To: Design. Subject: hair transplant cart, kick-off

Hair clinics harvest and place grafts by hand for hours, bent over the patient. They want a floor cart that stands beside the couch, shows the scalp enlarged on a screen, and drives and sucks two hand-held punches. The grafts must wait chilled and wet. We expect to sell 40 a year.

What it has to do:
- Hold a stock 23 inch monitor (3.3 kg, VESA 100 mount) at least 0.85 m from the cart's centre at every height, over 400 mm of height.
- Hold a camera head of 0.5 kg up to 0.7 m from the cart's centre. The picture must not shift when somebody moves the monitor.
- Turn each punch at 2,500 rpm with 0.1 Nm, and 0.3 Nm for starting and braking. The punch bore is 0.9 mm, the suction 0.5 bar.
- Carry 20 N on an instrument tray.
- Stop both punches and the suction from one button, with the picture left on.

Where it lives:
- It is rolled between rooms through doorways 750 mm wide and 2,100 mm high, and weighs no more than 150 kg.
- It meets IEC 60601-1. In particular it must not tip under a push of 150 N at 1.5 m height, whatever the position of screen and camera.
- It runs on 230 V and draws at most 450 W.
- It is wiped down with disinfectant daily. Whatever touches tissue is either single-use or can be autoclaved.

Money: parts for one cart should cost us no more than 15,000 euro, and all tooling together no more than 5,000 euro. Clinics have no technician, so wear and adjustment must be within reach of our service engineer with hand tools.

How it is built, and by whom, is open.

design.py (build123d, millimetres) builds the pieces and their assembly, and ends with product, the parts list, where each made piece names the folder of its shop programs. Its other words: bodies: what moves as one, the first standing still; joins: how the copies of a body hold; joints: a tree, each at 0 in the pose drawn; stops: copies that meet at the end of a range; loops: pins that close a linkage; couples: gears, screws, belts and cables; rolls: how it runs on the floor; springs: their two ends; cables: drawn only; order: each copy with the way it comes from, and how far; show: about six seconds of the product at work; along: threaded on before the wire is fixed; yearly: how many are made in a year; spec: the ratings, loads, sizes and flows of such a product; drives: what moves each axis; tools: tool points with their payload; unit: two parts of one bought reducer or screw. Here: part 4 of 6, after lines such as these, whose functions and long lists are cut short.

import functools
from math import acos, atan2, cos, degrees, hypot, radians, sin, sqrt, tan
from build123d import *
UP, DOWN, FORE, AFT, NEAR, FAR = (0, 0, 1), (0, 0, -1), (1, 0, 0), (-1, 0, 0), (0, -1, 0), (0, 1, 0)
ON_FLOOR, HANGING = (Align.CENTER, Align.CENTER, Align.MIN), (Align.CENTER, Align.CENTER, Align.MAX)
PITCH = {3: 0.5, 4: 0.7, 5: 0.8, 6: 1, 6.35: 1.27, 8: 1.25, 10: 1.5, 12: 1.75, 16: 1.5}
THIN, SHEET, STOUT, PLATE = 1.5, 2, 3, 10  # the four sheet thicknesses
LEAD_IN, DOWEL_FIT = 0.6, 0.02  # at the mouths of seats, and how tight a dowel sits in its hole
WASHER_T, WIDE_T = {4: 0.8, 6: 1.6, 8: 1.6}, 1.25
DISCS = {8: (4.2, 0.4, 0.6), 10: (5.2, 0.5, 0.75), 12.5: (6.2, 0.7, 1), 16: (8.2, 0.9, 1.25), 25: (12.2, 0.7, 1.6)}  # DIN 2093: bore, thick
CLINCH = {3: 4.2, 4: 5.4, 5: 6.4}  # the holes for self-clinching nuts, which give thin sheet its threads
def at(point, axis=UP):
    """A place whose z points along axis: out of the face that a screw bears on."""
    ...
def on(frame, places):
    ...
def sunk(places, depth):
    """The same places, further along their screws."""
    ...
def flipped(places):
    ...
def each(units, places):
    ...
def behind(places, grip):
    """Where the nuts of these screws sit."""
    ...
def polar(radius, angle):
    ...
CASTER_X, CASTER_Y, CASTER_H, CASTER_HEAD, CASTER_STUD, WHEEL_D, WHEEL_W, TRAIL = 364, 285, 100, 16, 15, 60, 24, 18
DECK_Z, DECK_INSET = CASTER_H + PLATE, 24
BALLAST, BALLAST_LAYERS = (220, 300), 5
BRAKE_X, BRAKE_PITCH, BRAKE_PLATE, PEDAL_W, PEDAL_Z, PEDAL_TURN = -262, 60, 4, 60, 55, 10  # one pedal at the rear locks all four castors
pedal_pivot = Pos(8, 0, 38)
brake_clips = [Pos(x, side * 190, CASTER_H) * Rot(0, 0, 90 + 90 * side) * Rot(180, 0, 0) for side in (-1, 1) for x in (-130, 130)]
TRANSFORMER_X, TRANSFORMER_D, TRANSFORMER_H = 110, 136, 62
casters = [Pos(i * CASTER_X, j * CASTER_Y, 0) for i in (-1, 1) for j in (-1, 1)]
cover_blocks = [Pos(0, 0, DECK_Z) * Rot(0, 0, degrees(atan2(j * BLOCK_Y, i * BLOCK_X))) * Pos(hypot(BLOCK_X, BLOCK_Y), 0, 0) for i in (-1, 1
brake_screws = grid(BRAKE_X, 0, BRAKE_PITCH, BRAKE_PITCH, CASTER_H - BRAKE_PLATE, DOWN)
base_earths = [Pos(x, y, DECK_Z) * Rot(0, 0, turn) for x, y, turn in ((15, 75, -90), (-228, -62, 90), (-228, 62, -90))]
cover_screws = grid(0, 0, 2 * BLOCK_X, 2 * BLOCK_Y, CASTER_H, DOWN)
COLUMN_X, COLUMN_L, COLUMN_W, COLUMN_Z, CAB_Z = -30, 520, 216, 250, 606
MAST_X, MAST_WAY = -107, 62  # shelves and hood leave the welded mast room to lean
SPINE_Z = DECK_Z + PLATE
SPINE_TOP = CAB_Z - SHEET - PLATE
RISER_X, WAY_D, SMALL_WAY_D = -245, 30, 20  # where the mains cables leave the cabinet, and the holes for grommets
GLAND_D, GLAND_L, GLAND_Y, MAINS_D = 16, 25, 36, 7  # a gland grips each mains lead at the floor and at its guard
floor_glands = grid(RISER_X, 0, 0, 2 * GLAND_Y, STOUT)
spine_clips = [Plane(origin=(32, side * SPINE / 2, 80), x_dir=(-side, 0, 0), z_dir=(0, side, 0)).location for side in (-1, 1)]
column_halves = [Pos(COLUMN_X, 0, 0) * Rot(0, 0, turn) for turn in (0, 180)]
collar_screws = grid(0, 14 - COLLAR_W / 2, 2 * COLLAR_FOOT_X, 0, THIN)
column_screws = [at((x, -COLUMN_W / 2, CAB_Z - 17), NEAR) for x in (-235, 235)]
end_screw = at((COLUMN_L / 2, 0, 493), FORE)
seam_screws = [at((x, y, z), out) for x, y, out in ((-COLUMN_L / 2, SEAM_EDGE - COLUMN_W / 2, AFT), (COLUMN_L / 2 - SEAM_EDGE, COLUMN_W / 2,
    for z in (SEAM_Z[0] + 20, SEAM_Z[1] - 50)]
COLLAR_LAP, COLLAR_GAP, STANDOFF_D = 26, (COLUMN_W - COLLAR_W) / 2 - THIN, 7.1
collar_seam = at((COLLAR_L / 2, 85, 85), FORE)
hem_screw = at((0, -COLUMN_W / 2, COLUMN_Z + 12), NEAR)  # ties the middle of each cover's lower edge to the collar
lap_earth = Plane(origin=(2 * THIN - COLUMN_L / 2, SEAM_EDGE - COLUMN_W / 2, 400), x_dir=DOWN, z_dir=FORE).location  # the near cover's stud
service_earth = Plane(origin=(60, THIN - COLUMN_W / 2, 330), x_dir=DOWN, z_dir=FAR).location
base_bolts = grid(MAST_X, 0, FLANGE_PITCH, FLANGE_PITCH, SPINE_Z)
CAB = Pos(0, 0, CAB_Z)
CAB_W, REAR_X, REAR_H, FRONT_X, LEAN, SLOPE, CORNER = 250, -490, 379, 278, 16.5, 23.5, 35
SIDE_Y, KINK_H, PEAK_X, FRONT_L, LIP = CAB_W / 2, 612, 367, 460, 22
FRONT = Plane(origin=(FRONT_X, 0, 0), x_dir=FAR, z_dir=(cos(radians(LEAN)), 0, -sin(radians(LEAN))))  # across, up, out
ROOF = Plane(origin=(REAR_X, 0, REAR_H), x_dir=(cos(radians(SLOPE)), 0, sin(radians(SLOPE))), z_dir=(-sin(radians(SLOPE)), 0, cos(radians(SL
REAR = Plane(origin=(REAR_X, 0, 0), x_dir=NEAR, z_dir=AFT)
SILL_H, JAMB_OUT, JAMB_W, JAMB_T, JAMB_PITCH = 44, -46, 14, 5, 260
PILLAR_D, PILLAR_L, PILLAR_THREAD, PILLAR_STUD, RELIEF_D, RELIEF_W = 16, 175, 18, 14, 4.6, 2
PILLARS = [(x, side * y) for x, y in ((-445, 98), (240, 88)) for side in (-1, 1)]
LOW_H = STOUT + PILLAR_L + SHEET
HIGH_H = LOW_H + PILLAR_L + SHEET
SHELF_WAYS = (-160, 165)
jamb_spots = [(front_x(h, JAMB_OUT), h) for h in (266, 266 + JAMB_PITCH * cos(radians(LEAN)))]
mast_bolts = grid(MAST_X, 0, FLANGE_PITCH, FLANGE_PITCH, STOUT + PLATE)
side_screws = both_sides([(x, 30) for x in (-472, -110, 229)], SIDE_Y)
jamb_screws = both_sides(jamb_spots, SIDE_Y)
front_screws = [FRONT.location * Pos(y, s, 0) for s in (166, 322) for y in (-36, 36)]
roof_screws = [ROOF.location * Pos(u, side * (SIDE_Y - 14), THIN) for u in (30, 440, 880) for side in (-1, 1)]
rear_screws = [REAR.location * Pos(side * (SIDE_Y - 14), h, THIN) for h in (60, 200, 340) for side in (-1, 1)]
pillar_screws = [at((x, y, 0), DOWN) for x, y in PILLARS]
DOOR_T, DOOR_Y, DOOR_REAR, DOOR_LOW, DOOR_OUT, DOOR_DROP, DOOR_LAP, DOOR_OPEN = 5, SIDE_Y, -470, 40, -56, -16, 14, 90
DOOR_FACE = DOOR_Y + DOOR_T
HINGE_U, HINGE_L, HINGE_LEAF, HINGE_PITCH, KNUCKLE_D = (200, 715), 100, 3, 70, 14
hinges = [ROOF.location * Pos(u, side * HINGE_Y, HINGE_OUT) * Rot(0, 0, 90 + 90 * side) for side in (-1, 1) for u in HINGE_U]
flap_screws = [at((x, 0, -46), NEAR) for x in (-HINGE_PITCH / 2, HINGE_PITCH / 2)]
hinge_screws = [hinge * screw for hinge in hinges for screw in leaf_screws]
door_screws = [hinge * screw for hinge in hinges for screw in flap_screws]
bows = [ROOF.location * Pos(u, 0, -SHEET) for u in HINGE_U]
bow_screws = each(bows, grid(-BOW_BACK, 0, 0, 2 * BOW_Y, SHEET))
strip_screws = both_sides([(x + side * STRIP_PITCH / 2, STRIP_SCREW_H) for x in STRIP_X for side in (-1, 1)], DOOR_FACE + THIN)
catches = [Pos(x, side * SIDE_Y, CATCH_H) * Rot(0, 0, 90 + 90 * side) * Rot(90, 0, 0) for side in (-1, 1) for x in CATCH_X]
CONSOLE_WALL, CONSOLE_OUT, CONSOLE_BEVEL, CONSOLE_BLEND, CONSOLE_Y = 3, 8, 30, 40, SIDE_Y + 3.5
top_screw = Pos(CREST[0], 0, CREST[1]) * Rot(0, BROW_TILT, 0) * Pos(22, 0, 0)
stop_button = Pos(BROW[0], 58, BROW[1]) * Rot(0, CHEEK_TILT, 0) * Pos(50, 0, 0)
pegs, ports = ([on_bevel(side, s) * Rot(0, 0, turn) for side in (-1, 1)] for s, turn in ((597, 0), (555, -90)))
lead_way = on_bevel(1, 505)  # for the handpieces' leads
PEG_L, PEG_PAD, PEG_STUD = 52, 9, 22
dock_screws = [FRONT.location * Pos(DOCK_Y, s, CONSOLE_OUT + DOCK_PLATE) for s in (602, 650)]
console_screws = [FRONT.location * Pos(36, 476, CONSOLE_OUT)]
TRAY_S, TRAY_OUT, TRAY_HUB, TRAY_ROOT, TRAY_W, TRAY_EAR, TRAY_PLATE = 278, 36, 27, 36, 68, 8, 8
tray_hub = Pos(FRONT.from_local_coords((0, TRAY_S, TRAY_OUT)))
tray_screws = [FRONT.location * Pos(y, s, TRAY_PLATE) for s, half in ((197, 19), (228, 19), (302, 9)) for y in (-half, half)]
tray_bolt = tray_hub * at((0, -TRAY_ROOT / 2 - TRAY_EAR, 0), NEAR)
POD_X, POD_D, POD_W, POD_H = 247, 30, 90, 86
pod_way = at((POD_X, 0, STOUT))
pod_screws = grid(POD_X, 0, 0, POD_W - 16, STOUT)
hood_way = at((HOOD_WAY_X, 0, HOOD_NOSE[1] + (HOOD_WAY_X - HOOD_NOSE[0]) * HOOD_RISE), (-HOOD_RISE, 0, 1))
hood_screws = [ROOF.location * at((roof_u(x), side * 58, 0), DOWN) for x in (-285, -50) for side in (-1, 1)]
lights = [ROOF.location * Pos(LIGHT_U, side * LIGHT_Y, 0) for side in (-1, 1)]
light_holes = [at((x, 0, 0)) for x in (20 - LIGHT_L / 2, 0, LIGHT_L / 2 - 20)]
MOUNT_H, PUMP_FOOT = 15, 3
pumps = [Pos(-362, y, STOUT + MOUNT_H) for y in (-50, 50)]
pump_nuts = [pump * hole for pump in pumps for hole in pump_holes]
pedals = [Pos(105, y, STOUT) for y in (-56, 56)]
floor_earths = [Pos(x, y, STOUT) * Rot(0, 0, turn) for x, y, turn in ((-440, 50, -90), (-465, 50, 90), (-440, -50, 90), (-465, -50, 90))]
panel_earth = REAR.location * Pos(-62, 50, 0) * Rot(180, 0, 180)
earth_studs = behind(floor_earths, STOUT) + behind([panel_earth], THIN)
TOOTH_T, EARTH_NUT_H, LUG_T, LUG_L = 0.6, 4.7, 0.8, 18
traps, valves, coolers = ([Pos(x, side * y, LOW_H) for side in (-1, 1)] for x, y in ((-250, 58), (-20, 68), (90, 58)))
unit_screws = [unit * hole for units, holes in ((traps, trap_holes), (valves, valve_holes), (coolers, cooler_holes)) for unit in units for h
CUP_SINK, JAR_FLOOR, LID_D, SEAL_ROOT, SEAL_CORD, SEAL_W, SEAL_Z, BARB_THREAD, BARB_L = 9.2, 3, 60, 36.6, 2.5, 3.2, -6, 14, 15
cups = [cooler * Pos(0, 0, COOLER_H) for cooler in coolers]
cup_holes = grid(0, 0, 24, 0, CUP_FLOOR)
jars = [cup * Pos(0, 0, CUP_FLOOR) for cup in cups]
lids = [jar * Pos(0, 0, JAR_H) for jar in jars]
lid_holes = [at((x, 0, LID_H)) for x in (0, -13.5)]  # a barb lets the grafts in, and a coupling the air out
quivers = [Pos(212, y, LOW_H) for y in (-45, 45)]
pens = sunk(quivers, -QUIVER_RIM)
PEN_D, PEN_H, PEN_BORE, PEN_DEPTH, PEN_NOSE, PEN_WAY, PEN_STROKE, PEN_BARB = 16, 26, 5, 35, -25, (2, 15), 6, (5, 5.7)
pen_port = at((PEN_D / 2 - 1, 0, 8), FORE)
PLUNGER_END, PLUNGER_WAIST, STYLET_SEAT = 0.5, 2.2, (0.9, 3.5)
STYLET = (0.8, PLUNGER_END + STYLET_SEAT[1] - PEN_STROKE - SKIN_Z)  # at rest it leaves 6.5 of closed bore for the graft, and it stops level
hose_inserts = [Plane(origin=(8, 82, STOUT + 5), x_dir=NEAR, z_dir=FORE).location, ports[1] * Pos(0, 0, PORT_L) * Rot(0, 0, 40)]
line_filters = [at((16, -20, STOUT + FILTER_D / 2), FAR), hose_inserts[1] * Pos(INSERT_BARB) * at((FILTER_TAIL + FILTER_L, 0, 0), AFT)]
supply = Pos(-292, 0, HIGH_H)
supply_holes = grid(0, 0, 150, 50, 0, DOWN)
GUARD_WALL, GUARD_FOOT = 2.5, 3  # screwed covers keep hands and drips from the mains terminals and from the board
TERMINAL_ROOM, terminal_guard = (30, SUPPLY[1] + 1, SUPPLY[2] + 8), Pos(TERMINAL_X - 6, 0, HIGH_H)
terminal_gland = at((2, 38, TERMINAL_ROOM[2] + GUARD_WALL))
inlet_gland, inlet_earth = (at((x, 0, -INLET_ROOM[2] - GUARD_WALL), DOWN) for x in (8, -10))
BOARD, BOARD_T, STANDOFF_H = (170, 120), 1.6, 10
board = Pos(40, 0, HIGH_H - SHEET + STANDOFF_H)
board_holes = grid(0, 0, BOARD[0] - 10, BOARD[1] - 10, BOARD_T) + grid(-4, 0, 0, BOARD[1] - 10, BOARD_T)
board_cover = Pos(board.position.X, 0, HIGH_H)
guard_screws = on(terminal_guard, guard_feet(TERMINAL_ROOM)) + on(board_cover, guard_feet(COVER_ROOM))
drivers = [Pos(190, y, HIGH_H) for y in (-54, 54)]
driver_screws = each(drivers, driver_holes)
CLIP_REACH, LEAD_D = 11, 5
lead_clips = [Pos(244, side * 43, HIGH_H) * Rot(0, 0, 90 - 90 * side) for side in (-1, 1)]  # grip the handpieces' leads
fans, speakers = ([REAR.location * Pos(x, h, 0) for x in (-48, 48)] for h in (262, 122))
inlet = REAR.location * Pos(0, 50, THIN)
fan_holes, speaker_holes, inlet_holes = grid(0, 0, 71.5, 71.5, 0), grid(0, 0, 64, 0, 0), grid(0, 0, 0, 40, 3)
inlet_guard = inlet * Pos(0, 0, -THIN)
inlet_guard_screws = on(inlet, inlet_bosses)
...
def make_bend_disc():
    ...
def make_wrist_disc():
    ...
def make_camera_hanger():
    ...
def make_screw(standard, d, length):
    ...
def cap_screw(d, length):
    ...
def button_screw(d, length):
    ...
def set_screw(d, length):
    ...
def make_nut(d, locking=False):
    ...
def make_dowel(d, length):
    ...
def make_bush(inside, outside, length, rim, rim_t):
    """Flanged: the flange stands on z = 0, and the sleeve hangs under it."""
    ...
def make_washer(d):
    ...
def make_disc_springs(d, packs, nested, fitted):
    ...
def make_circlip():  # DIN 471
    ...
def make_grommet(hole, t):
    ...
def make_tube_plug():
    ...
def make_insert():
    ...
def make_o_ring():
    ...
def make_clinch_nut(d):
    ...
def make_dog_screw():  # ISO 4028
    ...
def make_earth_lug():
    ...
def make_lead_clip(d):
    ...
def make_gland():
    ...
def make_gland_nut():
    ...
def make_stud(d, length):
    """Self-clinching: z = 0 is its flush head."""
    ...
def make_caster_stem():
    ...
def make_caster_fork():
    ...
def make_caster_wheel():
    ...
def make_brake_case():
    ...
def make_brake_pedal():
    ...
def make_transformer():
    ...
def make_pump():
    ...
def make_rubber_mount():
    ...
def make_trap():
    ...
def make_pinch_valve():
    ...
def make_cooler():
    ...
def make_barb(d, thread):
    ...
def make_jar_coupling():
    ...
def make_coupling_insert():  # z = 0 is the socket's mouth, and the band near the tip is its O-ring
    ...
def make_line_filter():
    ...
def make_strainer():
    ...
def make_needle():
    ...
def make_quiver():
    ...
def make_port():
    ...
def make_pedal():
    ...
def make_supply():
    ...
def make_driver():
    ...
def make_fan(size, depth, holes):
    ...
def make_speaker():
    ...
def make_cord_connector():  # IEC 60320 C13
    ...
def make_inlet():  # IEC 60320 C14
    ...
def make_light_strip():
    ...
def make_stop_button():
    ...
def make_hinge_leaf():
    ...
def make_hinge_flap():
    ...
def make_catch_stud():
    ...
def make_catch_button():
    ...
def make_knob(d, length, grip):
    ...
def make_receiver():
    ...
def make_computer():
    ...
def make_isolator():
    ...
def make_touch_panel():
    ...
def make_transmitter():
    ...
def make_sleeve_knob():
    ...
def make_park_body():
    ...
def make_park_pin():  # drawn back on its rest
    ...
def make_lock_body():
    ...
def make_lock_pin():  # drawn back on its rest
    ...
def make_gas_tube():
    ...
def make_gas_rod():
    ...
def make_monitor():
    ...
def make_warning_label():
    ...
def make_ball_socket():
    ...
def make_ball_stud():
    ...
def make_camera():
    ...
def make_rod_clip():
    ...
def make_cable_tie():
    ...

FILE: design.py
def make_cable_holder():
    with BuildPart() as holder:
        Box(20, 18, 2, align=ON_FLOOR)
        boss([at((3, 0, HOLDER_REACH), FORE)], TIE_EYE + 3, 6)
        bore([at((3, 0, HOLDER_REACH), FORE)], TIE_EYE, 6)
    return holder.part


def make_audio_jack():
    with BuildPart() as jack:
        turned([(0, 0), (3, 0), (5, -14), (5, -40), (1.8, -40), (1.8, -25), (0, -25)])
    return jack.part


def make_mains_plug():  # BS 1363
    with BuildPart() as plug:
        extrude(outline([(-28, -10, 4), (-12, -25, 6), (8, -25, 6), (26, -10, 8), (26, 10, 8), (8, 25, 6), (-12, 25, 6), (-28, 10, 4)]), amount=22)
        block((10, 18), (-2, 2), (22, 44.7))
        for y in (-11.1, 11.1):
            block((-10.2, -6.2), (y - 3.2, y + 3.2), (22, 39.7))
    return plug.part


def make_micromotor():  # ISO 3964 coupling
    r = MOTOR_D / 2
    with BuildPart() as case:
        revolve(outline([(-16, 0), (-16, 4), (0, 7), (0, r), (MOTOR_L, r), (MOTOR_L, 4.93), (NOSE_END, 4.93), (NOSE_END, 1.55), (MOTOR_L - 8, 1.55),
                (MOTOR_L - 8, 4.6), (14, 4.6), (14, 1.55), (8, 1.55), (8, 0)]), Axis.X)
    return case.part


def tang_section(x, play=0):
    """The rotor's shaft with two flats, or with play the socket that takes it."""
    with BuildSketch(Plane.YZ.offset(x)) as section:
        Circle((ROTOR_SHAFT + play) / 2)
        Rectangle(TANG_T + play, 2 * ROTOR_SHAFT, mode=Mode.INTERSECT)
    return section.sketch


def make_micromotor_rotor():
    r = ROTOR_SHAFT / 2
    with BuildPart() as rotor:
        revolve(outline([(8.1, 0), (8.1, r), (14.1, r), (14.1, 4.3), (MOTOR_L - 8.1, 4.3), (MOTOR_L - 8.1, r), (NOSE_END, r), (NOSE_END, 0)]), Axis.X)
        extrude(tang_section(NOSE_END), amount=TANG_L)
        chamfer(rotor.faces().sort_by(Axis.X)[-1].edges(), TANG_LEAD)
    return rotor.part


def make_contra_angle():
    end = MOTOR_L + NECK_L
    with BuildPart() as case:
        revolve(outline([(MOTOR_L, 4.93), (MOTOR_L, 9.5), (MOTOR_L + 34, 9.5), (end - 14, 6), (end, 5.5), (end, 0), (MOTOR_L + 22.5, 0),
                (MOTOR_L + 22.5, 4.93)]), Axis.X)
        boss([punch_head * Pos(0, 0, HEAD_L)], 12, HEAD_L + 3)
        boss([at(SPIGOT, AFT)], 5, 22)  # for the suction hose
        bore([at((MOTOR_L + 22, 0, 0), AFT)], 5.05, NECK_L - 20.5)
        bore([punch_head * Pos(0, 0, HEAD_L)], 6.05, HEAD_L - 1)
        bore([punch_head * Pos(0, 0, HEAD_L - 4)], 8.2, 4.1)
    return case.part


def make_contra_angle_input():
    mouth = NOSE_END + TANG_END_PLAY
    with BuildPart() as shaft:
        boss([at((mouth, 0, 0), AFT)], 5, NECK_L - 22.4)
        extrude(tang_section(mouth, TANG_PLAY), amount=TANG_L, mode=Mode.SUBTRACT)
        chamfer(shaft.faces().sort_by(Axis.X)[0].inner_wires()[0].edges(), TANG_LEAD)
    return shaft.part


def make_contra_angle_spindle():
    jaws = CHUCK_D / 2 - 0.01
    with BuildPart() as spindle:
        turned([(1.25, 1.1), (3, 1.1), (3, HEAD_L - 8.05), (4, HEAD_L - 8.05), (4, HEAD_L - 4.05), (3, HEAD_L - 4.05), (3, HEAD_L + 6), (jaws, HEAD_L + 6),
                (jaws, HEAD_L - 6), (1.25, HEAD_L - 6)])
    return spindle.part


def make_tool_clip():
    r = MOTOR_D / 2
    with BuildPart() as clip:
        with BuildSketch(Plane.YZ):
            with Locations((0, CLIP_H)):
                Circle(r + 0.8)
            Rectangle(12, 8, align=(Align.CENTER, Align.MIN))
            with Locations((0, CLIP_H)):
                Circle(r, mode=Mode.SUBTRACT)
            with Locations((0, 0.8)):
                Rectangle(10.4, 8, align=(Align.CENTER, Align.MIN), mode=Mode.SUBTRACT)
            with Locations((0, CLIP_H + 5)):
                Rectangle(30, 10, align=(Align.CENTER, Align.MIN), mode=Mode.SUBTRACT)
        extrude(amount=6, both=True)
        bore([at((0, 0, 0.8))], 3.6, 0.8)
    return clip.part


# ---------------------------------------------------------------- where the copies stand
knuckles = [ELBOW, TIP]
swivel_pins = [ELBOW * Pos(0, 0, -BUSH_FLANGE - PIN_COLLAR) * Rot(0, 0, ELBOW_PIN_TURN), TIP * Pos(0, 0, -BUSH_FLANGE - PIN_COLLAR) * Rot(0, 0, 180)]
swivel_stops = [pin * Pos(*polar(STOP_R, turn), PIN_COLLAR - STOP_SEAT) for pin, turns in zip(swivel_pins, (PIN_HOLES, PIN_HOLES[:1])) for turn in turns]
swivel_bushes = each(knuckles, bush_seats)
pin_keepers = each(swivel_pins, [Pos(0, 0, PIN_COLLAR + PIN_L)])
pivot_bushes = each(knuckles, [at((PIVOT_X, side * TONGUE_W / 2, PIVOT_Z), (0, side, 0)) for side in (-1, 1)])
star_bushes = on(SADDLE, star_seats)
tie_pins = each(knuckles, [at((PIVOT_X, -TIE_PIN_L / 2, PIVOT_Z - TIE_DROP), FAR)])
lift_stops = each(knuckles, [lift_stop * Pos(0, 0, 6) * Rot(180, 0, 0)])
arm_axles = [ARM * axle * at((0, -ARM_W / 2, 0), NEAR) for axle in axles]
axle_shims = behind(arm_axles, ARM_W)
axle_washers = behind(arm_axles[:2], AXLE_L) + behind(arm_axles[2:], STRUT_AXLE_L)
star_shim = SADDLE * Pos(0, 0, 1 - SADDLE_WELL)
star_keeper = star_shim * Pos(0, 0, STAR_GAP)
spring_spacers = [ARM * axles[2] * at((0, side * (ROD_D / 2 + 0.1), 0), (0, side, 0)) for side in (-1, 1)]
drag_pads = each(knuckles, [knuckle_pad])
drag_springs, swing_springs = sunk(drag_pads, -DRAG_PAD[1]), sunk(on(HOUSING, swing_pads), -SWING_PAD[1])
bearings = [MAST * Pos(0, 0, SPINDLE_Z + rise) for rise in (0, BEARING_PITCH)]
tilt_washers = [TILT_BLOCK * tilt_pivot * at((0, side * TILT_W / 2, 0), (0, side, 0)) for side in (-1, 1)]
tilt_seat = SCREEN * at((0, TILT_Y, 0), FAR)
tilt_spring = tilt_seat * Pos(0, 0, WASHER_T[8])
laps = [BEND, WRIST]
rod_pins = [STAR * star_pin, BEND * post_pin, *each(laps, [link_pin])]
lap_bearings = each(laps, [at((0, -LINK_W / 2, 0), NEAR)])
lap_washers = behind(lap_bearings, LINK_W)
lap_springs = sunk(lap_washers, -WASHER_T[6])
rod_clips = [STAR * Pos(0, 0, -drop) * Rot(0, 0, 70) for drop in (48, 244)] + [BEND * Pos(x, 0, 0) * Rot(0, 90, 0) * Rot(0, 0, 90)
    for x in (LINK_W + 28, FOREARM_L - LINK_W - 28)]
grommets = [Pos(RISER_X, 0, CAB_Z)] + [CAB * Pos(x, 0, h) for h in (LOW_H, HIGH_H)
    for x in SHELF_WAYS] + [BOX * Pos(BOX_WAYS[0]) * Pos(0, 0, SHEET), BOX * Pos(BOX_WAYS[1]), CAB * hood_way, BOX * Pos(BOX_WAYS[2])]
jambs = [CAB * Pos((jamb_spots[0][0] + jamb_spots[1][0]) / 2, y, (jamb_spots[0][1] + jamb_spots[1][1]) / 2) * Rot(0, LEAN - 90, 0) * Rot(-90, 0, 0)
    for y in (SHEET - SIDE_Y, SIDE_Y - SHEET - JAMB_T)]
backings = each(hinges, [Plane(origin=(0, HINGE_LEAF + DOOR_T, flap_screws[0].position.Z), x_dir=FORE, z_dir=FAR).location])
strip_washers = behind(strip_screws, THIN + DOOR_T)
door_nuts = behind(door_screws, HINGE_LEAF + DOOR_T + SHEET) + sunk(strip_washers, -WASHER_T[4])
peg_washers = behind(pegs, PEG_PAD)
collars = on(Pos(0, 0, DECK_Z), column_halves)
collar_feet, collar_seams = each(collars, collar_screws), each(collars, [collar_seam])
cover_earths = [column_halves[0] * lap_earth, column_halves[1] * service_earth]
stud_earths = on(CAB, [*floor_earths, panel_earth]) + cover_earths
tooth_washers = stud_earths + base_earths + collar_feet
earth_nuts = sunk(stud_earths, -TOOTH_T)
stud_lugs, plate_lugs = sunk(earth_nuts, -EARTH_NUT_H), sunk(base_earths, -TOOTH_T)
earth_lugs = stud_lugs + plate_lugs
column_washers = each(column_halves, column_screws)
hem_stud, far_hem = flipped([column_halves[0] * hem_screw])[0], column_halves[1] * hem_screw
hem_washers = [hem_stud * Pos(0, 0, z) for z in (THIN, THIN + WIDE_T, 2 * THIN + COLLAR_GAP)]  # two fill the gap to the collar
cover_seams = on(column_halves[0], seam_screws) + [far_hem]
glands = on(CAB, [*floor_glands, terminal_guard * terminal_gland, inlet_guard * inlet_gland])
gland_nuts = behind(glands[:2], STOUT) + behind(glands[2:], GUARD_WALL)
mains_clips = on(Pos(MAST_X, 0, SPINE_Z), spine_clips)
clinch_nuts = {d: [(sheet, frame * place) for sheet, (frame, _, nuts) in CLINCHED.items() for place in nuts.get(d, ())] for d in CLINCH}
light_screws = sunk(each(lights, light_holes), -THIN)
fan_screws, speaker_screws = sunk(each(fans, fan_holes), -THIN), sunk(each(speakers, speaker_holes), -THIN)
cup_screws = each(cups, cup_holes)
barb_seats = each(lids, lid_holes)
barbs, jar_couplings = (sunk(barb_seats[n::2], -WASHER_T[6]) for n in (0, 1))
pen_barbs = each(pens, [pen_port])
coupling_inserts = on(CAB, each(jar_couplings, [Pos(0, 0, BARB_L) * Rot(0, 0, 180)]) + hose_inserts)
clips = on(CAB, lead_clips) + brake_clips
tool_clips = each(handpieces, clip_seats)
punches = each(handpieces, [punch_head * Pos(0, 0, HEAD_L - 6)])
stop_nut = stop_button * Pos(0, 0, -CONSOLE_WALL) * Rot(180, 0, 0)
TOP_SCREW_L = 5 * int(TOP_BOSS / 5 + 1.7)

if __name__ == "__main__":
    base_plate, ballast, flange_plate = make_base_plate(), make_ballast(), make_flange()
    block_, collar, cover_stud = make_cover_block(), make_collar(), make_stud(5, 16)
    gland, gland_nut, mains_clip = make_gland(), make_gland_nut(), make_lead_clip(MAINS_D)
    depth_guard, line_filter, coupling_insert = make_depth_guard(), make_line_filter(), make_coupling_insert()
    swing_pad, swing_spring = make_swing_pad(), make_disc_springs(*SWING_SPRING)
    axle_shim, axle_spring = ring(AXLE_D, 14, AXLE_SHIM), make_disc_springs(*AXLE_SPRING)
    stem, fork, wheel, pillar = make_caster_stem(), make_caster_fork(), make_caster_wheel(), make_pillar()
    jamb, door, strip = make_jamb(), make_door(), make_door_strip()
    pump, mount, trap, valve = make_pump(), make_rubber_mount(), make_trap(), make_pinch_valve()
    cooler, pedal, driver = make_cooler(), make_pedal(), make_driver()
    cup, jar, lid, o_ring = make_cold_cup(), make_graft_jar(), make_jar_lid(), make_o_ring()
    barb, coupling, grommet = make_barb(6, BARB_THREAD), make_jar_coupling(), make_grommet(WAY_D, SHEET)
    pen, plunger, stylet, plunger_spring = make_implanter(), make_plunger(), make_stylet(), make_plunger_spring()
    pen_barb, needle, quiver, column_washer = make_barb(*PEN_BARB), make_needle(), make_quiver(), ring(4.3, 15, WIDE_T)
    drag_spring, lap_spring, lap_bearing, tie_pin = make_disc_springs(*DRAG_SPRING), make_disc_springs(*LAP_SPRING), ring(*LAP_BEARING), make_tie_pin()
    fan, speaker, light = make_fan(80, 25, fan_holes), make_speaker(), make_light_strip()
    peg, port = make_peg(), make_port()
    hinge_leaf, hinge_flap, catch_stud, catch_button = make_hinge_leaf(), make_hinge_flap(), make_catch_stud(), make_catch_button()
    clamp, knuckle, swivel_pin = make_mast_clamp(), make_knuckle(), make_swivel_pin()
    pin_keeper, knuckle_cap, pad = make_pin_keeper(), make_knuckle_cap(), make_drag_pad()
    axle, axle_washer, friction_washer = make_axle(), make_axle_washer(), make_friction_washer()
    spacer, tilt_washer = make_spring_spacer(), make_tilt_washer()
    link_end, rod_pin, rod_clip = make_link_end(), ring(2.4, *ROD_PIN), make_rod_clip()
    motor, rotor, contra, shaft = make_micromotor(), make_micromotor_rotor(), make_contra_angle(), make_contra_angle_input()
    chuck, punch, tool_clip = make_contra_angle_spindle(), make_punch(), make_tool_clip()
    cable_tie, cable_holder, plug, small_grommet = make_cable_tie(), make_cable_holder(), make_mains_plug(), make_grommet(SMALL_WAY_D, STOUT)
    inner_ring, outer_ring, standoff = ring(BEARING_BORE, 44, BEARING_W), ring(44, BEARING_D, BEARING_W), ring(3, 4.2, STANDOFF_H)
    insert, knob, dog_screw, lug, lead_clip = make_insert(), make_knob(5, 22, 17), make_dog_screw(), make_earth_lug(), make_lead_clip(LEAD_D)
    bow, backing, tooth_washer, strainer = make_roof_bow(), make_hinge_backing(), ring(5.3, 10, TOOTH_T), make_strainer()
    assembly = Compound(children=[
        Location() * base_plate,  # Base plate-1
        *[place * stem for place in casters],  # Caster stem
        *[place * fork for place in casters],  # Caster fork
        *[place * Pos(-TRAIL, 0, WHEEL_D / 2) * wheel for place in casters],  # Caster wheel
        Pos(BRAKE_X, 0, 0) * make_brake_case(),  # Brake case-1
        Pos(BRAKE_X, 0, 0) * pedal_pivot * make_brake_pedal(),  # Brake pedal-1
        *[place * button_screw(8, 12) for place in brake_screws],  # Brake screw

        *[Pos(MAST_X, 0, CASTER_H - layer * PLATE) * ballast for layer in range(1, BALLAST_LAYERS + 1)],  # Ballast
        *[Pos(MAST_X, 0, z) * flange_plate for z in (DECK_Z, SPINE_TOP, CAB_Z + STOUT)],  # Flange
        Pos(MAST_X, 0, SPINE_Z) * make_spine(),  # Spine-1
        *[place * cap_screw(10, 90) for place in base_bolts],  # Base bolt
        *[place * make_nut(10, True) for place in behind(base_bolts, (BALLAST_LAYERS + 2) * PLATE)],  # Base nut
        Pos(TRANSFORMER_X, 0, DECK_Z) * make_transformer(),  # Transformer-1
        Pos(TRANSFORMER_X, 0, DECK_Z + TRANSFORMER_H) * cap_screw(8, 70),  # Transformer screw-1
        *[place * mains_clip for place in mains_clips],  # Mains clip
        *[place * collar for place in collars],  # Collar
        *[place * button_screw(5, 10) for place in sunk(collar_feet, -TOOTH_T)],  # Collar screw
        *[place * make_clinch_nut(4) for place in behind(collar_seams[::-1], 2 * THIN)],  # Collar nut
        far_hem * Pos(0, 0, -2 * THIN - COLLAR_GAP) * ring(4, STANDOFF_D, THIN + COLLAR_GAP),  # Collar standoff-1
        Location() * make_base_cover(),  # Base cover-1
        *[place * block_ for place in cover_blocks],  # Cover block
        *[place * insert for place in flipped(cover_blocks)],  # Cover insert
        *[place * button_screw(5, 16) for place in cover_screws],  # Cover screw
        CAB * make_column_cap(),  # Column cap-1
        column_halves[0] * make_column_cover(),  # Column cover-1
        column_halves[1] * make_service_cover(),  # Service cover-1
        *[place * column_washer for place in column_washers + hem_washers],  # Column washer
        *[place * button_screw(4, 8) for place in sunk(column_washers, -WIDE_T)],  # Column screw
        *[half * end_screw * button_screw(4, 8) for half in column_halves],  # Column end screw
        *[place * button_screw(4, 6) for place in collar_seams + cover_seams],  # Seam screw
        hem_stud * make_stud(4, 16),  # Hem stud-1
        hem_washers[-1] * Pos(0, 0, WIDE_T) * make_nut(4, True),  # Hem nut-1
        *[place * cover_stud for place in sunk(cover_earths, THIN)],  # Cover earth stud
        CAB * make_floor(),  # Floor-1
        MAST * Pos(0, 0, MAST_Z) * make_mast(),  # Mast-1
        *[CAB * place * cap_screw(10, 40) for place in mast_bolts],  # Mast bolt
        *[CAB * place * make_nut(10, True) for place in behind(mast_bolts, 2 * PLATE + STOUT + SHEET)],  # Mast nut
        *[place * grommet for place in grommets],  # Grommet
        *[CAB * place * small_grommet for place in (pod_way, lead_way)],  # Small grommet
        *[place * make_clinch_nut(3) for _, place in clinch_nuts[3]],  # Small clinch nut
        *[place * make_clinch_nut(4) for _, place in clinch_nuts[4]],  # Clinch nut
        *[place * make_clinch_nut(5) for _, place in clinch_nuts[5]],  # Large clinch nut
        *[CAB * place * button_screw(5, 16) for place in earth_studs],  # Earth stud
        *[place * tooth_washer for place in tooth_washers],  # Earth washer
        *[place * make_nut(5) for place in earth_nuts],  # Earth nut
        *[place * lug for place in earth_lugs],  # Earth lug
        *[place * make_nut(5, True) for place in sunk(stud_lugs, -LUG_T)],  # Lug nut
        *[place * button_screw(5, 10) for place in sunk(plate_lugs, -LUG_T)],  # Earth screw
        *[place * gland for place in glands],  # Gland
        *[place * gland_nut for place in gland_nuts],  # Gland nut
        CAB * Pos(POD_X, 0, 0) * make_receiver_pod(),  # Receiver pod-1
        CAB * Pos(POD_X - 7, 0, -42) * make_receiver(),  # Pedal receiver-1
        *[CAB * place * make_screw("TAPPING", 4.2, 13) for place in pod_screws],  # Pod screw
        *[CAB * place * mount for place in sunk(pump_nuts, PUMP_FOOT + MOUNT_H)],  # Rubber mount
        *[CAB * place * pump for place in pumps],  # Pump
        *[CAB * place * make_nut(4, True) for place in pump_nuts],  # Pump nut
        *[CAB * place * pedal for place in pedals],  # Pedal
        *[CAB * Pos(x, y, h) * pillar for h in (STOUT, LOW_H) for x, y in PILLARS],  # Pillar
        *[CAB * place * button_screw(6, 16) for place in pillar_screws],  # Pillar screw
        *[CAB * Pos(x, y, HIGH_H) * make_nut(6, True) for x, y in PILLARS],  # Pillar nut
        CAB * Pos(0, 0, LOW_H) * make_lower_shelf(),  # Lower shelf-1
        *[CAB * place * trap for place in traps],  # Trap
        *[CAB * place * valve for place in valves],  # Pinch valve
        *[CAB * place * cooler for place in coolers],  # Cooler
        *[CAB * place * button_screw(4, 8) for place in unit_screws + driver_screws],  # Unit screw
        *[CAB * place * cup for place in cups],  # Cold cup
        *[CAB * place * Pos(0, 0, -0.12) * make_screw("ISO10642", 4, 14) for place in cup_screws],  # Cup screw
        *[CAB * place * jar for place in jars],  # Graft jar
        *[CAB * place * lid for place in lids],  # Jar lid
        *[CAB * place * Pos(0, 0, SEAL_Z) * o_ring for place in lids],  # Lid seal
        *[CAB * place * strainer for place in sunk(jars, -JAR_FLOOR)],  # Strainer
        *[CAB * place * make_washer(6) for place in barb_seats],  # Barb seal
        *[CAB * place * barb for place in barbs],  # Hose barb
        *[CAB * place * coupling for place in jar_couplings],  # Jar coupling
        *[CAB * place * quiver for place in quivers],  # Quiver
        *[CAB * place * pen for place in pens],  # Implanter
        *[CAB * place * plunger for place in pens],  # Plunger
        *[CAB * place * stylet for place in sunk(pens, STYLET[1] - STYLET_SEAT[1] - PLUNGER_END)],  # Stylet
        *[CAB * place * plunger_spring for place in sunk(pens, -PEN_H)],  # Plunger spring
        *[CAB * place * pen_barb for place in pen_barbs],  # Implanter barb
        *[CAB * place * needle for place in pens],  # Needle
        *[CAB * place * depth_guard for place in pens],  # Depth guard
        *[CAB * place * line_filter for place in line_filters],  # Line filter
        *[place * coupling_insert for place in coupling_inserts],  # Coupling insert
        CAB * Pos(0, 0, HIGH_H) * make_upper_shelf(),  # Upper shelf-1
        CAB * supply * make_supply(),  # Power supply-1
        *[CAB * supply * place * button_screw(4, 8) for place in sunk(supply_holes, -SHEET)],  # Supply screw
        *[CAB * board * place * standoff for place in sunk(board_holes, BOARD_T + STANDOFF_H)],  # Standoff
        CAB * board * make_controller(),  # Controller-1
        *[CAB * board * place * button_screw(3, 8) for place in board_holes],  # Board screw
        CAB * terminal_guard * make_terminal_guard(),  # Terminal guard-1
        CAB * board_cover * make_board_cover(),  # Board cover-1
        *[CAB * place * button_screw(4, 8) for place in guard_screws],  # Guard screw
        *[CAB * place * driver for place in drivers],  # Motor driver
        *[place * lead_clip for place in clips],  # Lead clip
        *[place * button_screw(4, 8) for place in sunk(clips + mains_clips, -SHEET)],  # Lead clip screw
        CAB * make_left_side(),  # Left side-1
        CAB * make_right_side(),  # Right side-1
        *[place * jamb for place in jambs],  # Jamb
        CAB * STRUT * make_front_strut(),  # Front strut-1
        *[CAB * place * button_screw(4, 8) for place in side_screws + jamb_screws + front_screws],  # Skin screw
        CAB * REAR.location * make_rear_panel(),  # Rear panel-1
        *[CAB * place * button_screw(4, 6) for place in rear_screws + roof_screws],  # Panel screw
        *[CAB * place * fan for place in fans],  # Fan
        *[CAB * place * button_screw(4, 10) for place in fan_screws],  # Fan screw
        *[CAB * place * speaker for place in speakers],  # Speaker
        *[CAB * place * button_screw(3, 6) for place in speaker_screws + on(inlet, inlet_holes)],  # Fitting screw
        CAB * inlet * make_inlet(),  # Mains inlet-1
        CAB * inlet_guard * make_inlet_guard(),  # Inlet guard-1
        *[CAB * place * make_screw("TAPPING", 4.2, 13) for place in inlet_guard_screws],  # Inlet guard screw
        CAB * inlet * make_cord_connector(),  # Cord connector-1
        CAB * ROOF.location * make_roof(),  # Roof-1
        *[CAB * place * bow for place in bows],  # Roof bow
        *[CAB * place * button_screw(4, 8) for place in bow_screws],  # Bow screw
        CAB * top_screw * Pos(0, 0, -TOP_BOSS - THIN) * Rot(180, 0, 0) * make_clinch_nut(4),  # Roof nut-1
        *[CAB * place * light for place in lights],  # Light strip
        *[CAB * place * button_screw(4, 6) for place in light_screws],  # Light screw
        CAB * make_hood(),  # Hood-1
        *[CAB * place * make_screw("TAPPING", 4.2, 13) for place in hood_screws],  # Hood screw
        CAB * make_console(),  # Console-1
        CAB * top_screw * ring(4.3, 20, WIDE_T),  # Top washer-1
        CAB * top_screw * Pos(0, 0, WIDE_T) * button_screw(4, TOP_SCREW_L),  # Top screw-1
        *[CAB * place * button_screw(4, 16) for place in console_screws],  # Console screw
        CAB * stop_button * make_stop_button(),  # Stop button-1
        CAB * stop_nut * ring(22, 28, 8),  # Stop button nut-1
        *[CAB * place * peg for place in pegs],  # Peg
        *[CAB * place * make_washer(8) for place in peg_washers],  # Peg washer
        *[CAB * place * make_nut(8, True) for place in sunk(peg_washers, -WASHER_T[8])],  # Peg nut
        *[CAB * place * port for place in ports],  # Suction port
        *[CAB * place * make_nut(10) for place in behind(ports, CONSOLE_WALL)],  # Port nut
        CAB * FRONT.location * make_dock(),  # Dock-1
        *[CAB * place * knob for place in dock_screws + tray_screws[:2]],  # Knob
        CAB * FRONT.location * make_tray_bracket(),  # Tray bracket-1
        *[CAB * place * button_screw(5, 16) for place in tray_screws[2:]],  # Bracket screw
        CAB * tray_hub * make_tray(),  # Tray-1
        CAB * tray_bolt * button_screw(6, 60),  # Tray bolt-1
        CAB * tray_bolt * Pos(0, 0, -TRAY_ROOT - 2 * TRAY_EAR) * Rot(180, 0, 0) * make_nut(6, True),  # Tray nut-1
        *[CAB * Pos(0, side * (DOOR_Y + DOOR_T / 2), 0) * door for side in (-1, 1)],  # Door
        *[CAB * Pos(0, side * (DOOR_FACE + THIN / 2), 0) * strip for side in (-1, 1)],  # Door strip
        *[CAB * place * hinge_leaf for place in hinges],  # Hinge leaf
        *[CAB * place * hinge_flap for place in hinges],  # Hinge flap
        *[CAB * place * button_screw(4, 12) for place in hinge_screws],  # Hinge screw
        *[CAB * place * backing for place in backings],  # Hinge backing
        *[CAB * place * button_screw(4, 16) for place in door_screws],  # Door screw
        *[CAB * place * button_screw(4, 14) for place in strip_screws],  # Strip screw
        *[CAB * place * make_washer(4) for place in strip_washers],  # Strip washer
        *[CAB * place * make_nut(4, True) for place in door_nuts],  # Door nut
        *[CAB * place * catch_stud for place in catches],  # Catch stud
        *[CAB * place * catch_button for place in catches],  # Catch button
        *[place * clamp for place in clamps],  # Mast clamp
        *[place * cap_screw(5, 20) for place in each(clamps, [clamp_pinch])],  # Clamp screw
        BOX * make_box_chassis(),  # Box chassis-1
        *[BOX * place * button_screw(5, 12) for place in box_mounts],  # Chassis screw
        BOX * computer * make_computer(),  # Vision computer-1
        BOX * isolator * make_isolator(),  # Network isolator-1
        *[BOX * place * button_screw(4, 8) for place in box_unit_screws],  # Computer screw
        BOX * box_fan * make_fan(60, 15, box_fan_holes),  # Box fan-1
        *[BOX * place * button_screw(4, 10) for place in box_fan_screws],  # Box fan screw
        BOX * make_box_cover(),  # Box cover-1
        *[BOX * place * button_screw(4, 6) for place in box_screws],  # Box screw
        POST * make_post(),  # Post-1
        MAST * Pos(POST_X, 0, POST_TOP) * make_tube_plug(),  # Post plug-1
        *[place * dog_screw for place in post_grubs],  # Post screw
        BRACE * make_panel_brace(),  # Panel brace-1
        LEDGE * make_panel_ledge(),  # Panel ledge-1
        *[BRACE * place * button_screw(5, 12) for place in brace_screws],  # Brace screw
        LEDGE * panel * make_touch_panel(),  # Touch panel-1
        *[LEDGE * panel * place * button_screw(4, 10) for place in sunk(panel_holes, -STOUT)],  # Touch panel screw
        LEDGE * cable_bin * make_cable_bin(),  # Cable bin-1
        *[LEDGE * cable_bin * place * make_screw("TAPPING", 4.2, 13) for place in sunk(bin_holes, -STOUT)],  # Bin screw
        LEDGE * transmitter * make_transmitter(),  # Glasses transmitter-1
        MAST * Pos(0, 0, MAST_TOP) * make_mast_head(),  # Mast head-1
        *[MAST * Pos(0, 0, MAST_TOP) * place * button_screw(6, 14) for place in head_screws],  # Head screw
        HOUSING * make_swing_housing(),  # Swing housing-1
        *[MAST * Pos(0, 0, MAST_TOP) * place * cap_screw(5, 20) for place in housing_screws],  # Housing screw
        *[place * outer_ring for place in bearings],  # Bearing outer ring
        *[place * inner_ring for place in bearings],  # Bearing inner ring
        BOOM * Pos(0, 0, SPINDLE_Z) * make_spindle(),  # Spindle-1
        BOOM * Pos(0, 0, SPINDLE_Z) * make_circlip(),  # Circlip-1
        BOOM * Pos(0, 0, SPINDLE_Z) * sunk([swing_stop], SWING_SEAT)[0] * make_dowel(*SWING_PIN),  # Swing stop-1
        *[HOUSING * place * swing_pad for place in swing_pads],  # Swing pad
        *[place * swing_spring for place in swing_springs],  # Swing spring
        *[place * Pos(0, 0, SWING_SPRING[3] + 12) * set_screw(12, 12) for place in swing_springs],  # Swing drag screw
        HOUSING * park_seat * make_park_body(),  # Park plunger-1
        HOUSING * park_seat * make_park_pin(),  # Park pin-1
        HOLDER * make_sleeve_holder(),  # Sleeve holder-1
        *[HOLDER * place * button_screw(5, 16) for place in holder_screws],  # Holder screw
        HOLDER * knob_seat * insert,  # Holder insert-1
        HOLDER * knob_seat * Pos(0, 0, 1) * make_sleeve_knob(),  # Sleeve knob-1
        *[place * pad for place in drag_pads],  # Drag pad
        *[place * drag_spring for place in drag_springs],  # Drag spring
        *[place * Pos(0, 0, DRAG_SPRING[3] + 8) * set_screw(10, 8) for place in drag_springs],  # Drag screw
        ELBOW * lock_seat * make_lock_body(),  # Lock plunger-1
        ELBOW * lock_seat * make_lock_pin(),  # Lock pin-1
        TIP * lock_seat * Pos(0, 0, -LEAD_IN) * set_screw(LOCK_THREAD[0], 8),  # Blanking screw-1
        BOOM * Pos(0, 0, RISER_Z) * make_boom_riser(),  # Boom riser-1
        BOOM * Pos(0, 0, BOOM_Z) * Rot(0, 90, 0) * Rot(0, 0, 180) * make_boom_beam(),  # Boom beam-1
        BOOM * Pos(BOOM_L, 0, BOOM_Z) * make_boom_stub(),  # Boom stub-1
        *[place * swivel_pin for place in swivel_pins],  # Swivel pin
        *[place * make_dowel(*SWIVEL_PIN) for place in swivel_stops],  # Swivel stop
        *[place * knuckle for place in knuckles],  # Knuckle
        *[place * make_bush(PIN_D, BUSH_D, BUSH_L, 28, BUSH_FLANGE) for place in swivel_bushes],  # Swivel bush
        *[place * make_dowel(*KEY_PIN) for place in each(swivel_pins, sunk([key_seat], KEY_SEAT))],  # Keeper key
        *[place * pin_keeper for place in pin_keepers],  # Pin keeper
        *[place * Pos(0, 0, STOUT) * button_screw(8, 16) for place in pin_keepers],  # Keeper screw
        *[place * Pos(0, 0, HUB_H) * knuckle_cap for place in knuckles],  # Knuckle cap
        *[place * make_bush(AXLE_D, AXLE_D + 2, 6.5, 15, 1) for place in pivot_bushes],  # Pivot bush
        *[place * friction_washer for place in sunk(pivot_bushes, -1)],  # Friction washer
        *[place * tie_pin for place in tie_pins],  # Tie pin
        TIE * make_tie(),  # Tie-1
        GAS_TUBE * make_gas_tube(),  # Gas spring tube-1
        GAS_ROD * make_gas_rod(),  # Gas spring rod-1
        *[place * spacer for place in spring_spacers],  # Spring spacer
        ARM * make_lift_arm(),  # Lift arm-1
        *[place * make_dowel(*LIFT_PIN) for place in lift_stops],  # Lift stop
        *[place * axle for place in arm_axles[:2]],  # Axle
        arm_axles[2] * make_strut_axle(),  # Strut axle-1
        *[place * axle_shim for place in axle_shims],  # Axle shim
        *[place * axle_spring for place in sunk(axle_shims[:2], -AXLE_SHIM)],  # Axle spring
        *[place * axle_washer for place in axle_washers],  # Axle washer
        *[place * button_screw(5, 10) for place in sunk(axle_washers, -SHEET)],  # Axle screw
        DROP * make_drop_tube(),  # Drop tube-1
        TILT_BLOCK * make_tilt_block(),  # Tilt block-1
        *[TILT_BLOCK * place * cap_screw(6, 16) for place in tilt_screws],  # Tilt block screw
        TILT_BLOCK * tilt_pivot * at((TILT_STOP_R, TILT_Y, 0), NEAR) * make_dowel(*TILT_PIN),  # Tilt stop-1
        *[place * tilt_washer for place in tilt_washers],  # Tilt washer
        SCREEN * make_monitor_plate(),  # Monitor plate-1
        SCREEN * at((0, -TILT_Y, 0), NEAR) * cap_screw(8, 65),  # Tilt bolt-1
        tilt_seat * make_washer(8),  # Tilt seat washer-1
        tilt_spring * make_disc_springs(*TILT_SPRING),  # Tilt spring-1
        tilt_spring * Pos(0, 0, TILT_SPRING[3]) * make_nut(8, True),  # Tilt nut-1
        SCREEN * make_monitor(),  # Monitor-1
        SCREEN * label_seat * make_warning_label(),  # Warning label-1
        *[SCREEN * place * button_screw(4, 10) for place in sunk(vesa_holes, -STOUT)],  # Monitor screw
        SADDLE * make_saddle(),  # Saddle-1
        SADDLE * make_saddle_cap(),  # Saddle cap-1
        *[SADDLE * place * cap_screw(5, 20) for place in saddle_screws],  # Saddle screw
        STAR * make_star_hub(),  # Star hub-1
        *[place * make_bush(STAR_JOURNAL, STAR_BUSH, 11, 20, 1) for place in star_bushes],  # Star bush

        STAR * Pos(SLIM_STOP_R, 0, -STAR_SEAT) * make_dowel(*STAR_PIN),  # Star stop-1
        star_shim * ring(STAR_JOURNAL, 18, STAR_SHIM),  # Star shim-1
        star_shim * Pos(0, 0, STAR_SHIM) * make_disc_springs(*STAR_SPRING),  # Star spring-1
        star_keeper * make_star_keeper(),  # Star keeper-1
        star_keeper * Pos(0, 0, SHEET) * button_screw(6, 12),  # Star screw-1
        STAR * Pos(0, 0, SOCKET - STAR_NECK - UPPER_ROD_L) * make_upper_rod(),  # Upper rod-1
        BEND * make_bend_post(),  # Bend post-1
        *[place * link_end for place in laps],  # Link end
        BEND * Pos(LINK_L - SOCKET, 0, 0) * Rot(0, 90, 0) * make_fore_rod(),  # Fore rod-1
        *[place * rod_pin for place in sunk(rod_pins, PIN_WAY - 1)],  # Rod pin
        *[place * rod_clip for place in rod_clips],  # Rod clip
        BEND * Pos(0, DISC_T / 2, 0) * Rot(90, 0, 0) * make_bend_disc(),  # Bend disc-1
        WRIST * Pos(0, DISC_T / 2, 0) * Rot(90, 0, 0) * make_wrist_disc(),  # Wrist disc-1
        WRIST * at((-DISC_STOP_R, LINK_W / 2 - 0.5, 0), NEAR) * make_dowel(*WRIST_PIN),  # Wrist stop-1
        *[place * lap_bearing for place in lap_bearings],  # Lap bearing
        *[place * button_screw(6, 35) for place in sunk(lap_bearings, -LAP_BEARING[2])],  # Lap bolt
        *[place * make_washer(6) for place in lap_washers],  # Lap washer
        *[place * lap_spring for place in lap_springs],  # Lap spring
        *[place * make_nut(6, True) for place in sunk(lap_springs, -LAP_SPRING[3])],  # Lap nut
        WRIST * make_wrist(),  # Wrist-1
        BALL * make_ball_socket(),  # Ball socket-1
        BALL * make_ball_stud(),  # Ball stud-1
        WRIST * Pos(-WRIST_L, 0, 7) * button_screw(5, 14),  # Ball screw-1
        HANGER * make_camera_hanger(),  # Camera hanger-1
        HANGER * at((0, 0, -STOUT), DOWN) * make_nut(4, True),  # Hanger nut-1
        CAMERA * make_camera(),  # Camera-1
        CAMERA * Pos(0, 0, STOUT) * make_knob(6.35, 10, 14),  # Camera screw-1
        *[place * cable_tie for place in boom_ties],  # Cable tie
        *[place * cable_holder for place in cable_holders],  # Cable holder
        audio_jack * make_audio_jack(),  # Audio jack-1
        *[place * plug for place in plugs],  # Mains plug
        *[place * tool_clip for place in tool_clips],  # Tool clip
        *[place * Pos(0, 0, 0.8) * make_screw("TAPPING", 3.5, 9.5) for place in tool_clips[:2]],  # Dock clip screw
        *[place * Pos(0, 0, 0.8) * button_screw(3, 6) for place in tool_clips[2:]],  # Box clip screw
        *[place * motor for place in handpieces],  # Micromotor
        *[place * rotor for place in handpieces],  # Micromotor rotor
        *[place * contra for place in handpieces],  # Contra-angle
        *[place * shaft for place in handpieces],  # Contra-angle input
        *[place * punch_head * chuck for place in handpieces],  # Contra-angle spindle
        *[place * punch for place in punches],  # Punch
    ])


# ---------------------------------------------------------------- product
def named(piece, *numbers):
    return [f"{piece}-{n}" for n in numbers or (1,)]


def run(piece, last, first=1):
    return named(piece, *range(first, last + 1))


def one(*pieces):
    return [f"{piece}-1" for piece in pieces]


def door_nut_names(n):
    return run("Door nut", 4 * n, 4 * n - 3) + run("Door nut", 8 + 4 * n, 5 + 4 * n)


def put(copies, coming=UP, travel=60):
    return {"put": copies, "from": list(coming), "travel": travel}


def fit(piece, places, travel=30, frame=Location(), first=1):
    """Steps that bring each copy in along its own z; those that come the same way go together."""
    ways = {}
    for n, place in enumerate(places, first):
        ways.setdefault(tuple(round(v, 4) for v in way(frame * place)), []).append(f"{piece}-{n}")
    return [put(copies, coming, travel) for coming, copies in ways.items()]


def group(name, steps, coming=UP, travel=100):
    return [{"group": name, "steps": steps}, put([f"@{name}"], coming, travel)]


def threads(places, d, depth, male=False, pitch=None):
    return [{"male": male, "d": d, "pitch": pitch or PITCH[d], "from": point(place), "to": point(place, 0, 0, -depth)} for place in places]


def made(material, finish, **more):
    return {"material": material, "finish": finish, **more}


def unit(name, finish, material, grams, **more):
    return {"bought": name, "finish": finish, "material": material, "grams": grams, **more}


def dowel(d, length):
    return unit(f"hardened dowel pin ISO 8734, {d} m6 x {length}", "steel", "bearing steel 100Cr6", round(0.00617 * d**2 * length, 1))


def disc_springs(d, packs, nested, fitted):
    inner, t, height = DISCS[d]
    free, grams = packs * (height + (nested - 1) * t), round(0.00617 * (d**2 - inner**2) * t * packs * nested, 1)
    return unit(f"disc springs DIN 2093, {d} x {inner} x {t}, {packs} in a row, {nested} nested, free height {free:g}, pressed to {fitted}", "blackened steel",
        "spring steel", grams)


def hinge(name, parent, child, place, axis=UP, span=None, **more):
    return {"name": name, "type": "hinge", "on": parent, "moves": child, "at": point(place), "axis": way(place, *axis),
        **({"range": list(span)} if span else {}), **more}


def slide(name, parent, child, place, stroke, **more):
    """Pushed in along a place's screw's way."""
    return {"name": name, "type": "slide", "on": parent, "moves": child, "at": point(place), "axis": way(place, *DOWN), "range": [0, stroke], **more}


def both_ends(joint, span, between):
    return [{"joint": joint, "at": end, "between": between} for end in span]


WHITE, BLACK, DARK, STEEL = "white paint", "#17191c paint", "#303236 plastic", "stainless steel"
MILD, S355, DC01, ALLOY, DURAL = "mild steel S235", "structural steel S355", "steel DC01", "alloy steel 42CrMo4", "aluminium 7075-T6"
ALU, BAR, STAINLESS, POM = "aluminium 5052-H32", "aluminium 6061-T6", "stainless steel 303", "acetal (POM)"
MADE = {
    "Base plate": made(MILD, BLACK), "Ballast": made(MILD, BLACK), "Flange": made(MILD, BLACK), "Spine": made(MILD, BLACK),
    "Base cover": made("ABS", "#1d2024 plastic"), "Cover block": made("ABS", DARK),
    "Collar": made(ALU, WHITE), "Column cover": made(ALU, WHITE), "Column cap": made(DC01, WHITE),
    "Floor": made(DC01, BLACK), "Pillar": made(DURAL, BLACK), "Lower shelf": made(ALU, BLACK), "Upper shelf": made(ALU, BLACK),
    "Left side": made(DC01, WHITE), "Right side": made(DC01, WHITE), "Jamb": made(DC01, WHITE), "Front strut": made(DC01, BLACK),
    "Roof bow": made(S355, BLACK), "Hinge backing": made(DC01, BLACK), "Rear panel": made(DC01, WHITE), "Roof": made(ALU, WHITE),
    "Door": made("acrylic", "#a50f1a clear plastic"), "Door strip": made(DC01, WHITE),
    "Console": made("ASA", DARK), "Dock": made("PA12", DARK), "Tray bracket": made("PA12", DARK), "Tray": made("PA12", DARK),
    "Hood": made("PA12", "#343b45 plastic"), "Receiver pod": made("PA12", "black plastic"), "Peg": made(STAINLESS, STEEL),
    "Cold cup": made(BAR, "aluminium"), "Graft jar": made("PPSU", "clear"), "Jar lid": made(POM, "blue plastic"), "Implanter": made(STAINLESS, STEEL),
    "Punch": made("stainless steel 420", STEEL), "Controller": made("FR4", "green"),
    "Mast": made(MILD, BLACK), "Mast clamp": made(BAR, BLACK), "Post": made(MILD, BLACK), "Panel brace": made(BAR, BLACK), "Panel ledge": made(DC01, WHITE),
    "Cable bin": made("PA12", "white plastic"), "Sleeve holder": made("PA12", "black plastic"),
    "Box chassis": made(DC01, "#2b3540 paint"), "Box cover": made(ALU, WHITE),
    "Mast head": made(BAR, BLACK), "Swing housing": made(BAR, BLACK), "Spindle": made(S355, BLACK), "Drag pad": made("phenolic laminate", "brown plastic"),
    "Boom riser": made(S355, BLACK), "Boom beam": made(S355, BLACK), "Boom stub": made(S355, BLACK), "Swivel pin": made(S355, BLACK),
    "Knuckle": made(BAR, BLACK), "Pin keeper": made("stainless steel 304", STEEL), "Knuckle cap": made(POM, "black plastic"),
    "Lift arm": made(S355, BLACK), "Tie": made(S355, BLACK), "Axle": made(ALLOY, "zinc steel"), "Axle washer": made("stainless steel 304", STEEL),
    "Friction washer": made(POM, "black plastic"), "Spring spacer": made(POM, "black plastic"),
    "Drop tube": made(MILD, BLACK), "Tilt block": made(BAR, BLACK), "Tilt washer": made(POM, "black plastic"), "Monitor plate": made(S355, BLACK),
    "Saddle": made(BAR, "#4a4b4f paint"), "Saddle cap": made(BAR, "#4a4b4f paint"), "Star hub": made(DURAL, "#4a4b4f paint"),
    "Star keeper": made("stainless steel 304", STEEL),
    "Upper rod": made("stainless steel 420", STEEL), "Fore rod": made("stainless steel 420", STEEL), "Bend post": made(DURAL, BLACK),
    "Link end": made(DURAL, BLACK), "Wrist": made(DURAL, "aluminium"),
    "Bend disc": made(POM, "black plastic"), "Wrist disc": made(POM, "black plastic"), "Camera hanger": made(S355, BLACK),
    "Swing pad": made("phenolic laminate", "brown plastic"), "Tie pin": made("stainless steel 420", STEEL),
    "Terminal guard": made("ABS V0", DARK), "Board cover": made("ABS V0", DARK), "Inlet guard": made("ABS V0", DARK),
    "Plunger": made(STAINLESS, STEEL), "Stylet": made("stainless steel 304", STEEL), "Plunger spring": made("stainless steel 304", STEEL),
    "Depth guard": made(STAINLESS, STEEL), "Service cover": made(ALU, WHITE), "Strut axle": made(ALLOY, "zinc steel"),
}
MADE["Peg"]["threads"] = threads([at((0, 0, -2.5))], 8, PEG_STUD - 2.5, True)
MADE["Pillar"]["threads"] = threads([at((0, 0, 0), DOWN)], 6, PILLAR_THREAD) + threads([at((0, 0, PILLAR_L + PILLAR_STUD))], 6, PILLAR_STUD - RELIEF_W, True)
STANDARD = {  # axle, drag, blanking, keeper, star and post screws carry a locking patch
    "ISO7380 M3x6": ["Fitting screw", "Box clip screw"], "ISO7380 M3x8": ["Board screw"],
    "ISO7380 M4x6": ["Panel screw", "Light screw", "Box screw", "Seam screw"],
    "ISO7380 M4x8": ["Unit screw", "Supply screw", "Skin screw", "Bow screw", "Computer screw", "Column screw", "Column end screw", "Lead clip screw",
        "Guard screw"],
    "ISO7380 M4x10": ["Fan screw", "Box fan screw", "Touch panel screw", "Monitor screw"],
    "ISO7380 M4x12": ["Hinge screw"], "ISO7380 M4x14": ["Strip screw"], "ISO7380 M4x16": ["Console screw", "Door screw"],
    f"ISO7380 M4x{TOP_SCREW_L}": ["Top screw"],
    "ISO7380 M5x10": ["Collar screw", "Axle screw", "Earth screw"], "ISO7380 M5x12": ["Chassis screw", "Brace screw"], "ISO7380 M5x14": ["Ball screw"],
    "ISO7380 M5x16": ["Cover screw", "Bracket screw", "Earth stud", "Holder screw"], "ISO7380 M6x12": ["Star screw"], "ISO7380 M6x14": ["Head screw"],
    "ISO7380 M6x35": ["Lap bolt"], "ISO7380 M6x16": ["Pillar screw"], "ISO7380 M6x60": ["Tray bolt"], "ISO7380 M8x12": ["Brake screw"],
    "ISO7380 M8x16": ["Keeper screw"],
    "ISO4762 M5x20": ["Clamp screw", "Housing screw", "Saddle screw"], "ISO4762 M6x16": ["Tilt block screw"],
    "ISO4762 M8x65": ["Tilt bolt"], "ISO4762 M8x70": ["Transformer screw"], "ISO4762 M10x40": ["Mast bolt"], "ISO4762 M10x90": ["Base bolt"],
    "ISO10642 M4x14": ["Cup screw"],
    "ISO4026 M10x8": ["Drag screw", "Blanking screw"], "ISO4026 M12x12": ["Swing drag screw"],
    "TAPPING 3.5x9.5": ["Dock clip screw"], "TAPPING 4.2x13": ["Pod screw", "Hood screw", "Bin screw", "Inlet guard screw"],
    "ISO4032 M5": ["Earth nut"], "ISO4032 M10": ["Port nut"], "ISO7040 M5": ["Lug nut"], "ISO7040 M10": ["Base nut", "Mast nut"],
    "ISO10511 M4": ["Pump nut", "Hanger nut", "Door nut", "Hem nut"], "ISO7040 M6": ["Pillar nut", "Tray nut", "Lap nut"], "ISO7040 M8": ["Tilt nut", "Peg nut"],
    "ISO2338 3x8": ["Keeper key"], "ISO7089 M4": ["Strip washer"], "ISO7089 M6": ["Lap washer"], "ISO7089 M8": ["Peg washer", "Tilt seat washer"],
    "NYLON M6": ["Barb seal"], "CLINCH M3": ["Small clinch nut"], "CLINCH M4": ["Clinch nut", "Roof nut", "Collar nut"], "CLINCH M5": ["Large clinch nut"],
    "STANDOFF M3x10": ["Standoff"], "STANDOFF M4x4": ["Collar standoff"], "STUD M5x16": ["Cover earth stud"], "GLAND M16": ["Gland"],
}
CASTER = "swivel castor 60 mm with cable-operated total lock (brake on wheel and swivel), M12 stem, 80 kg"
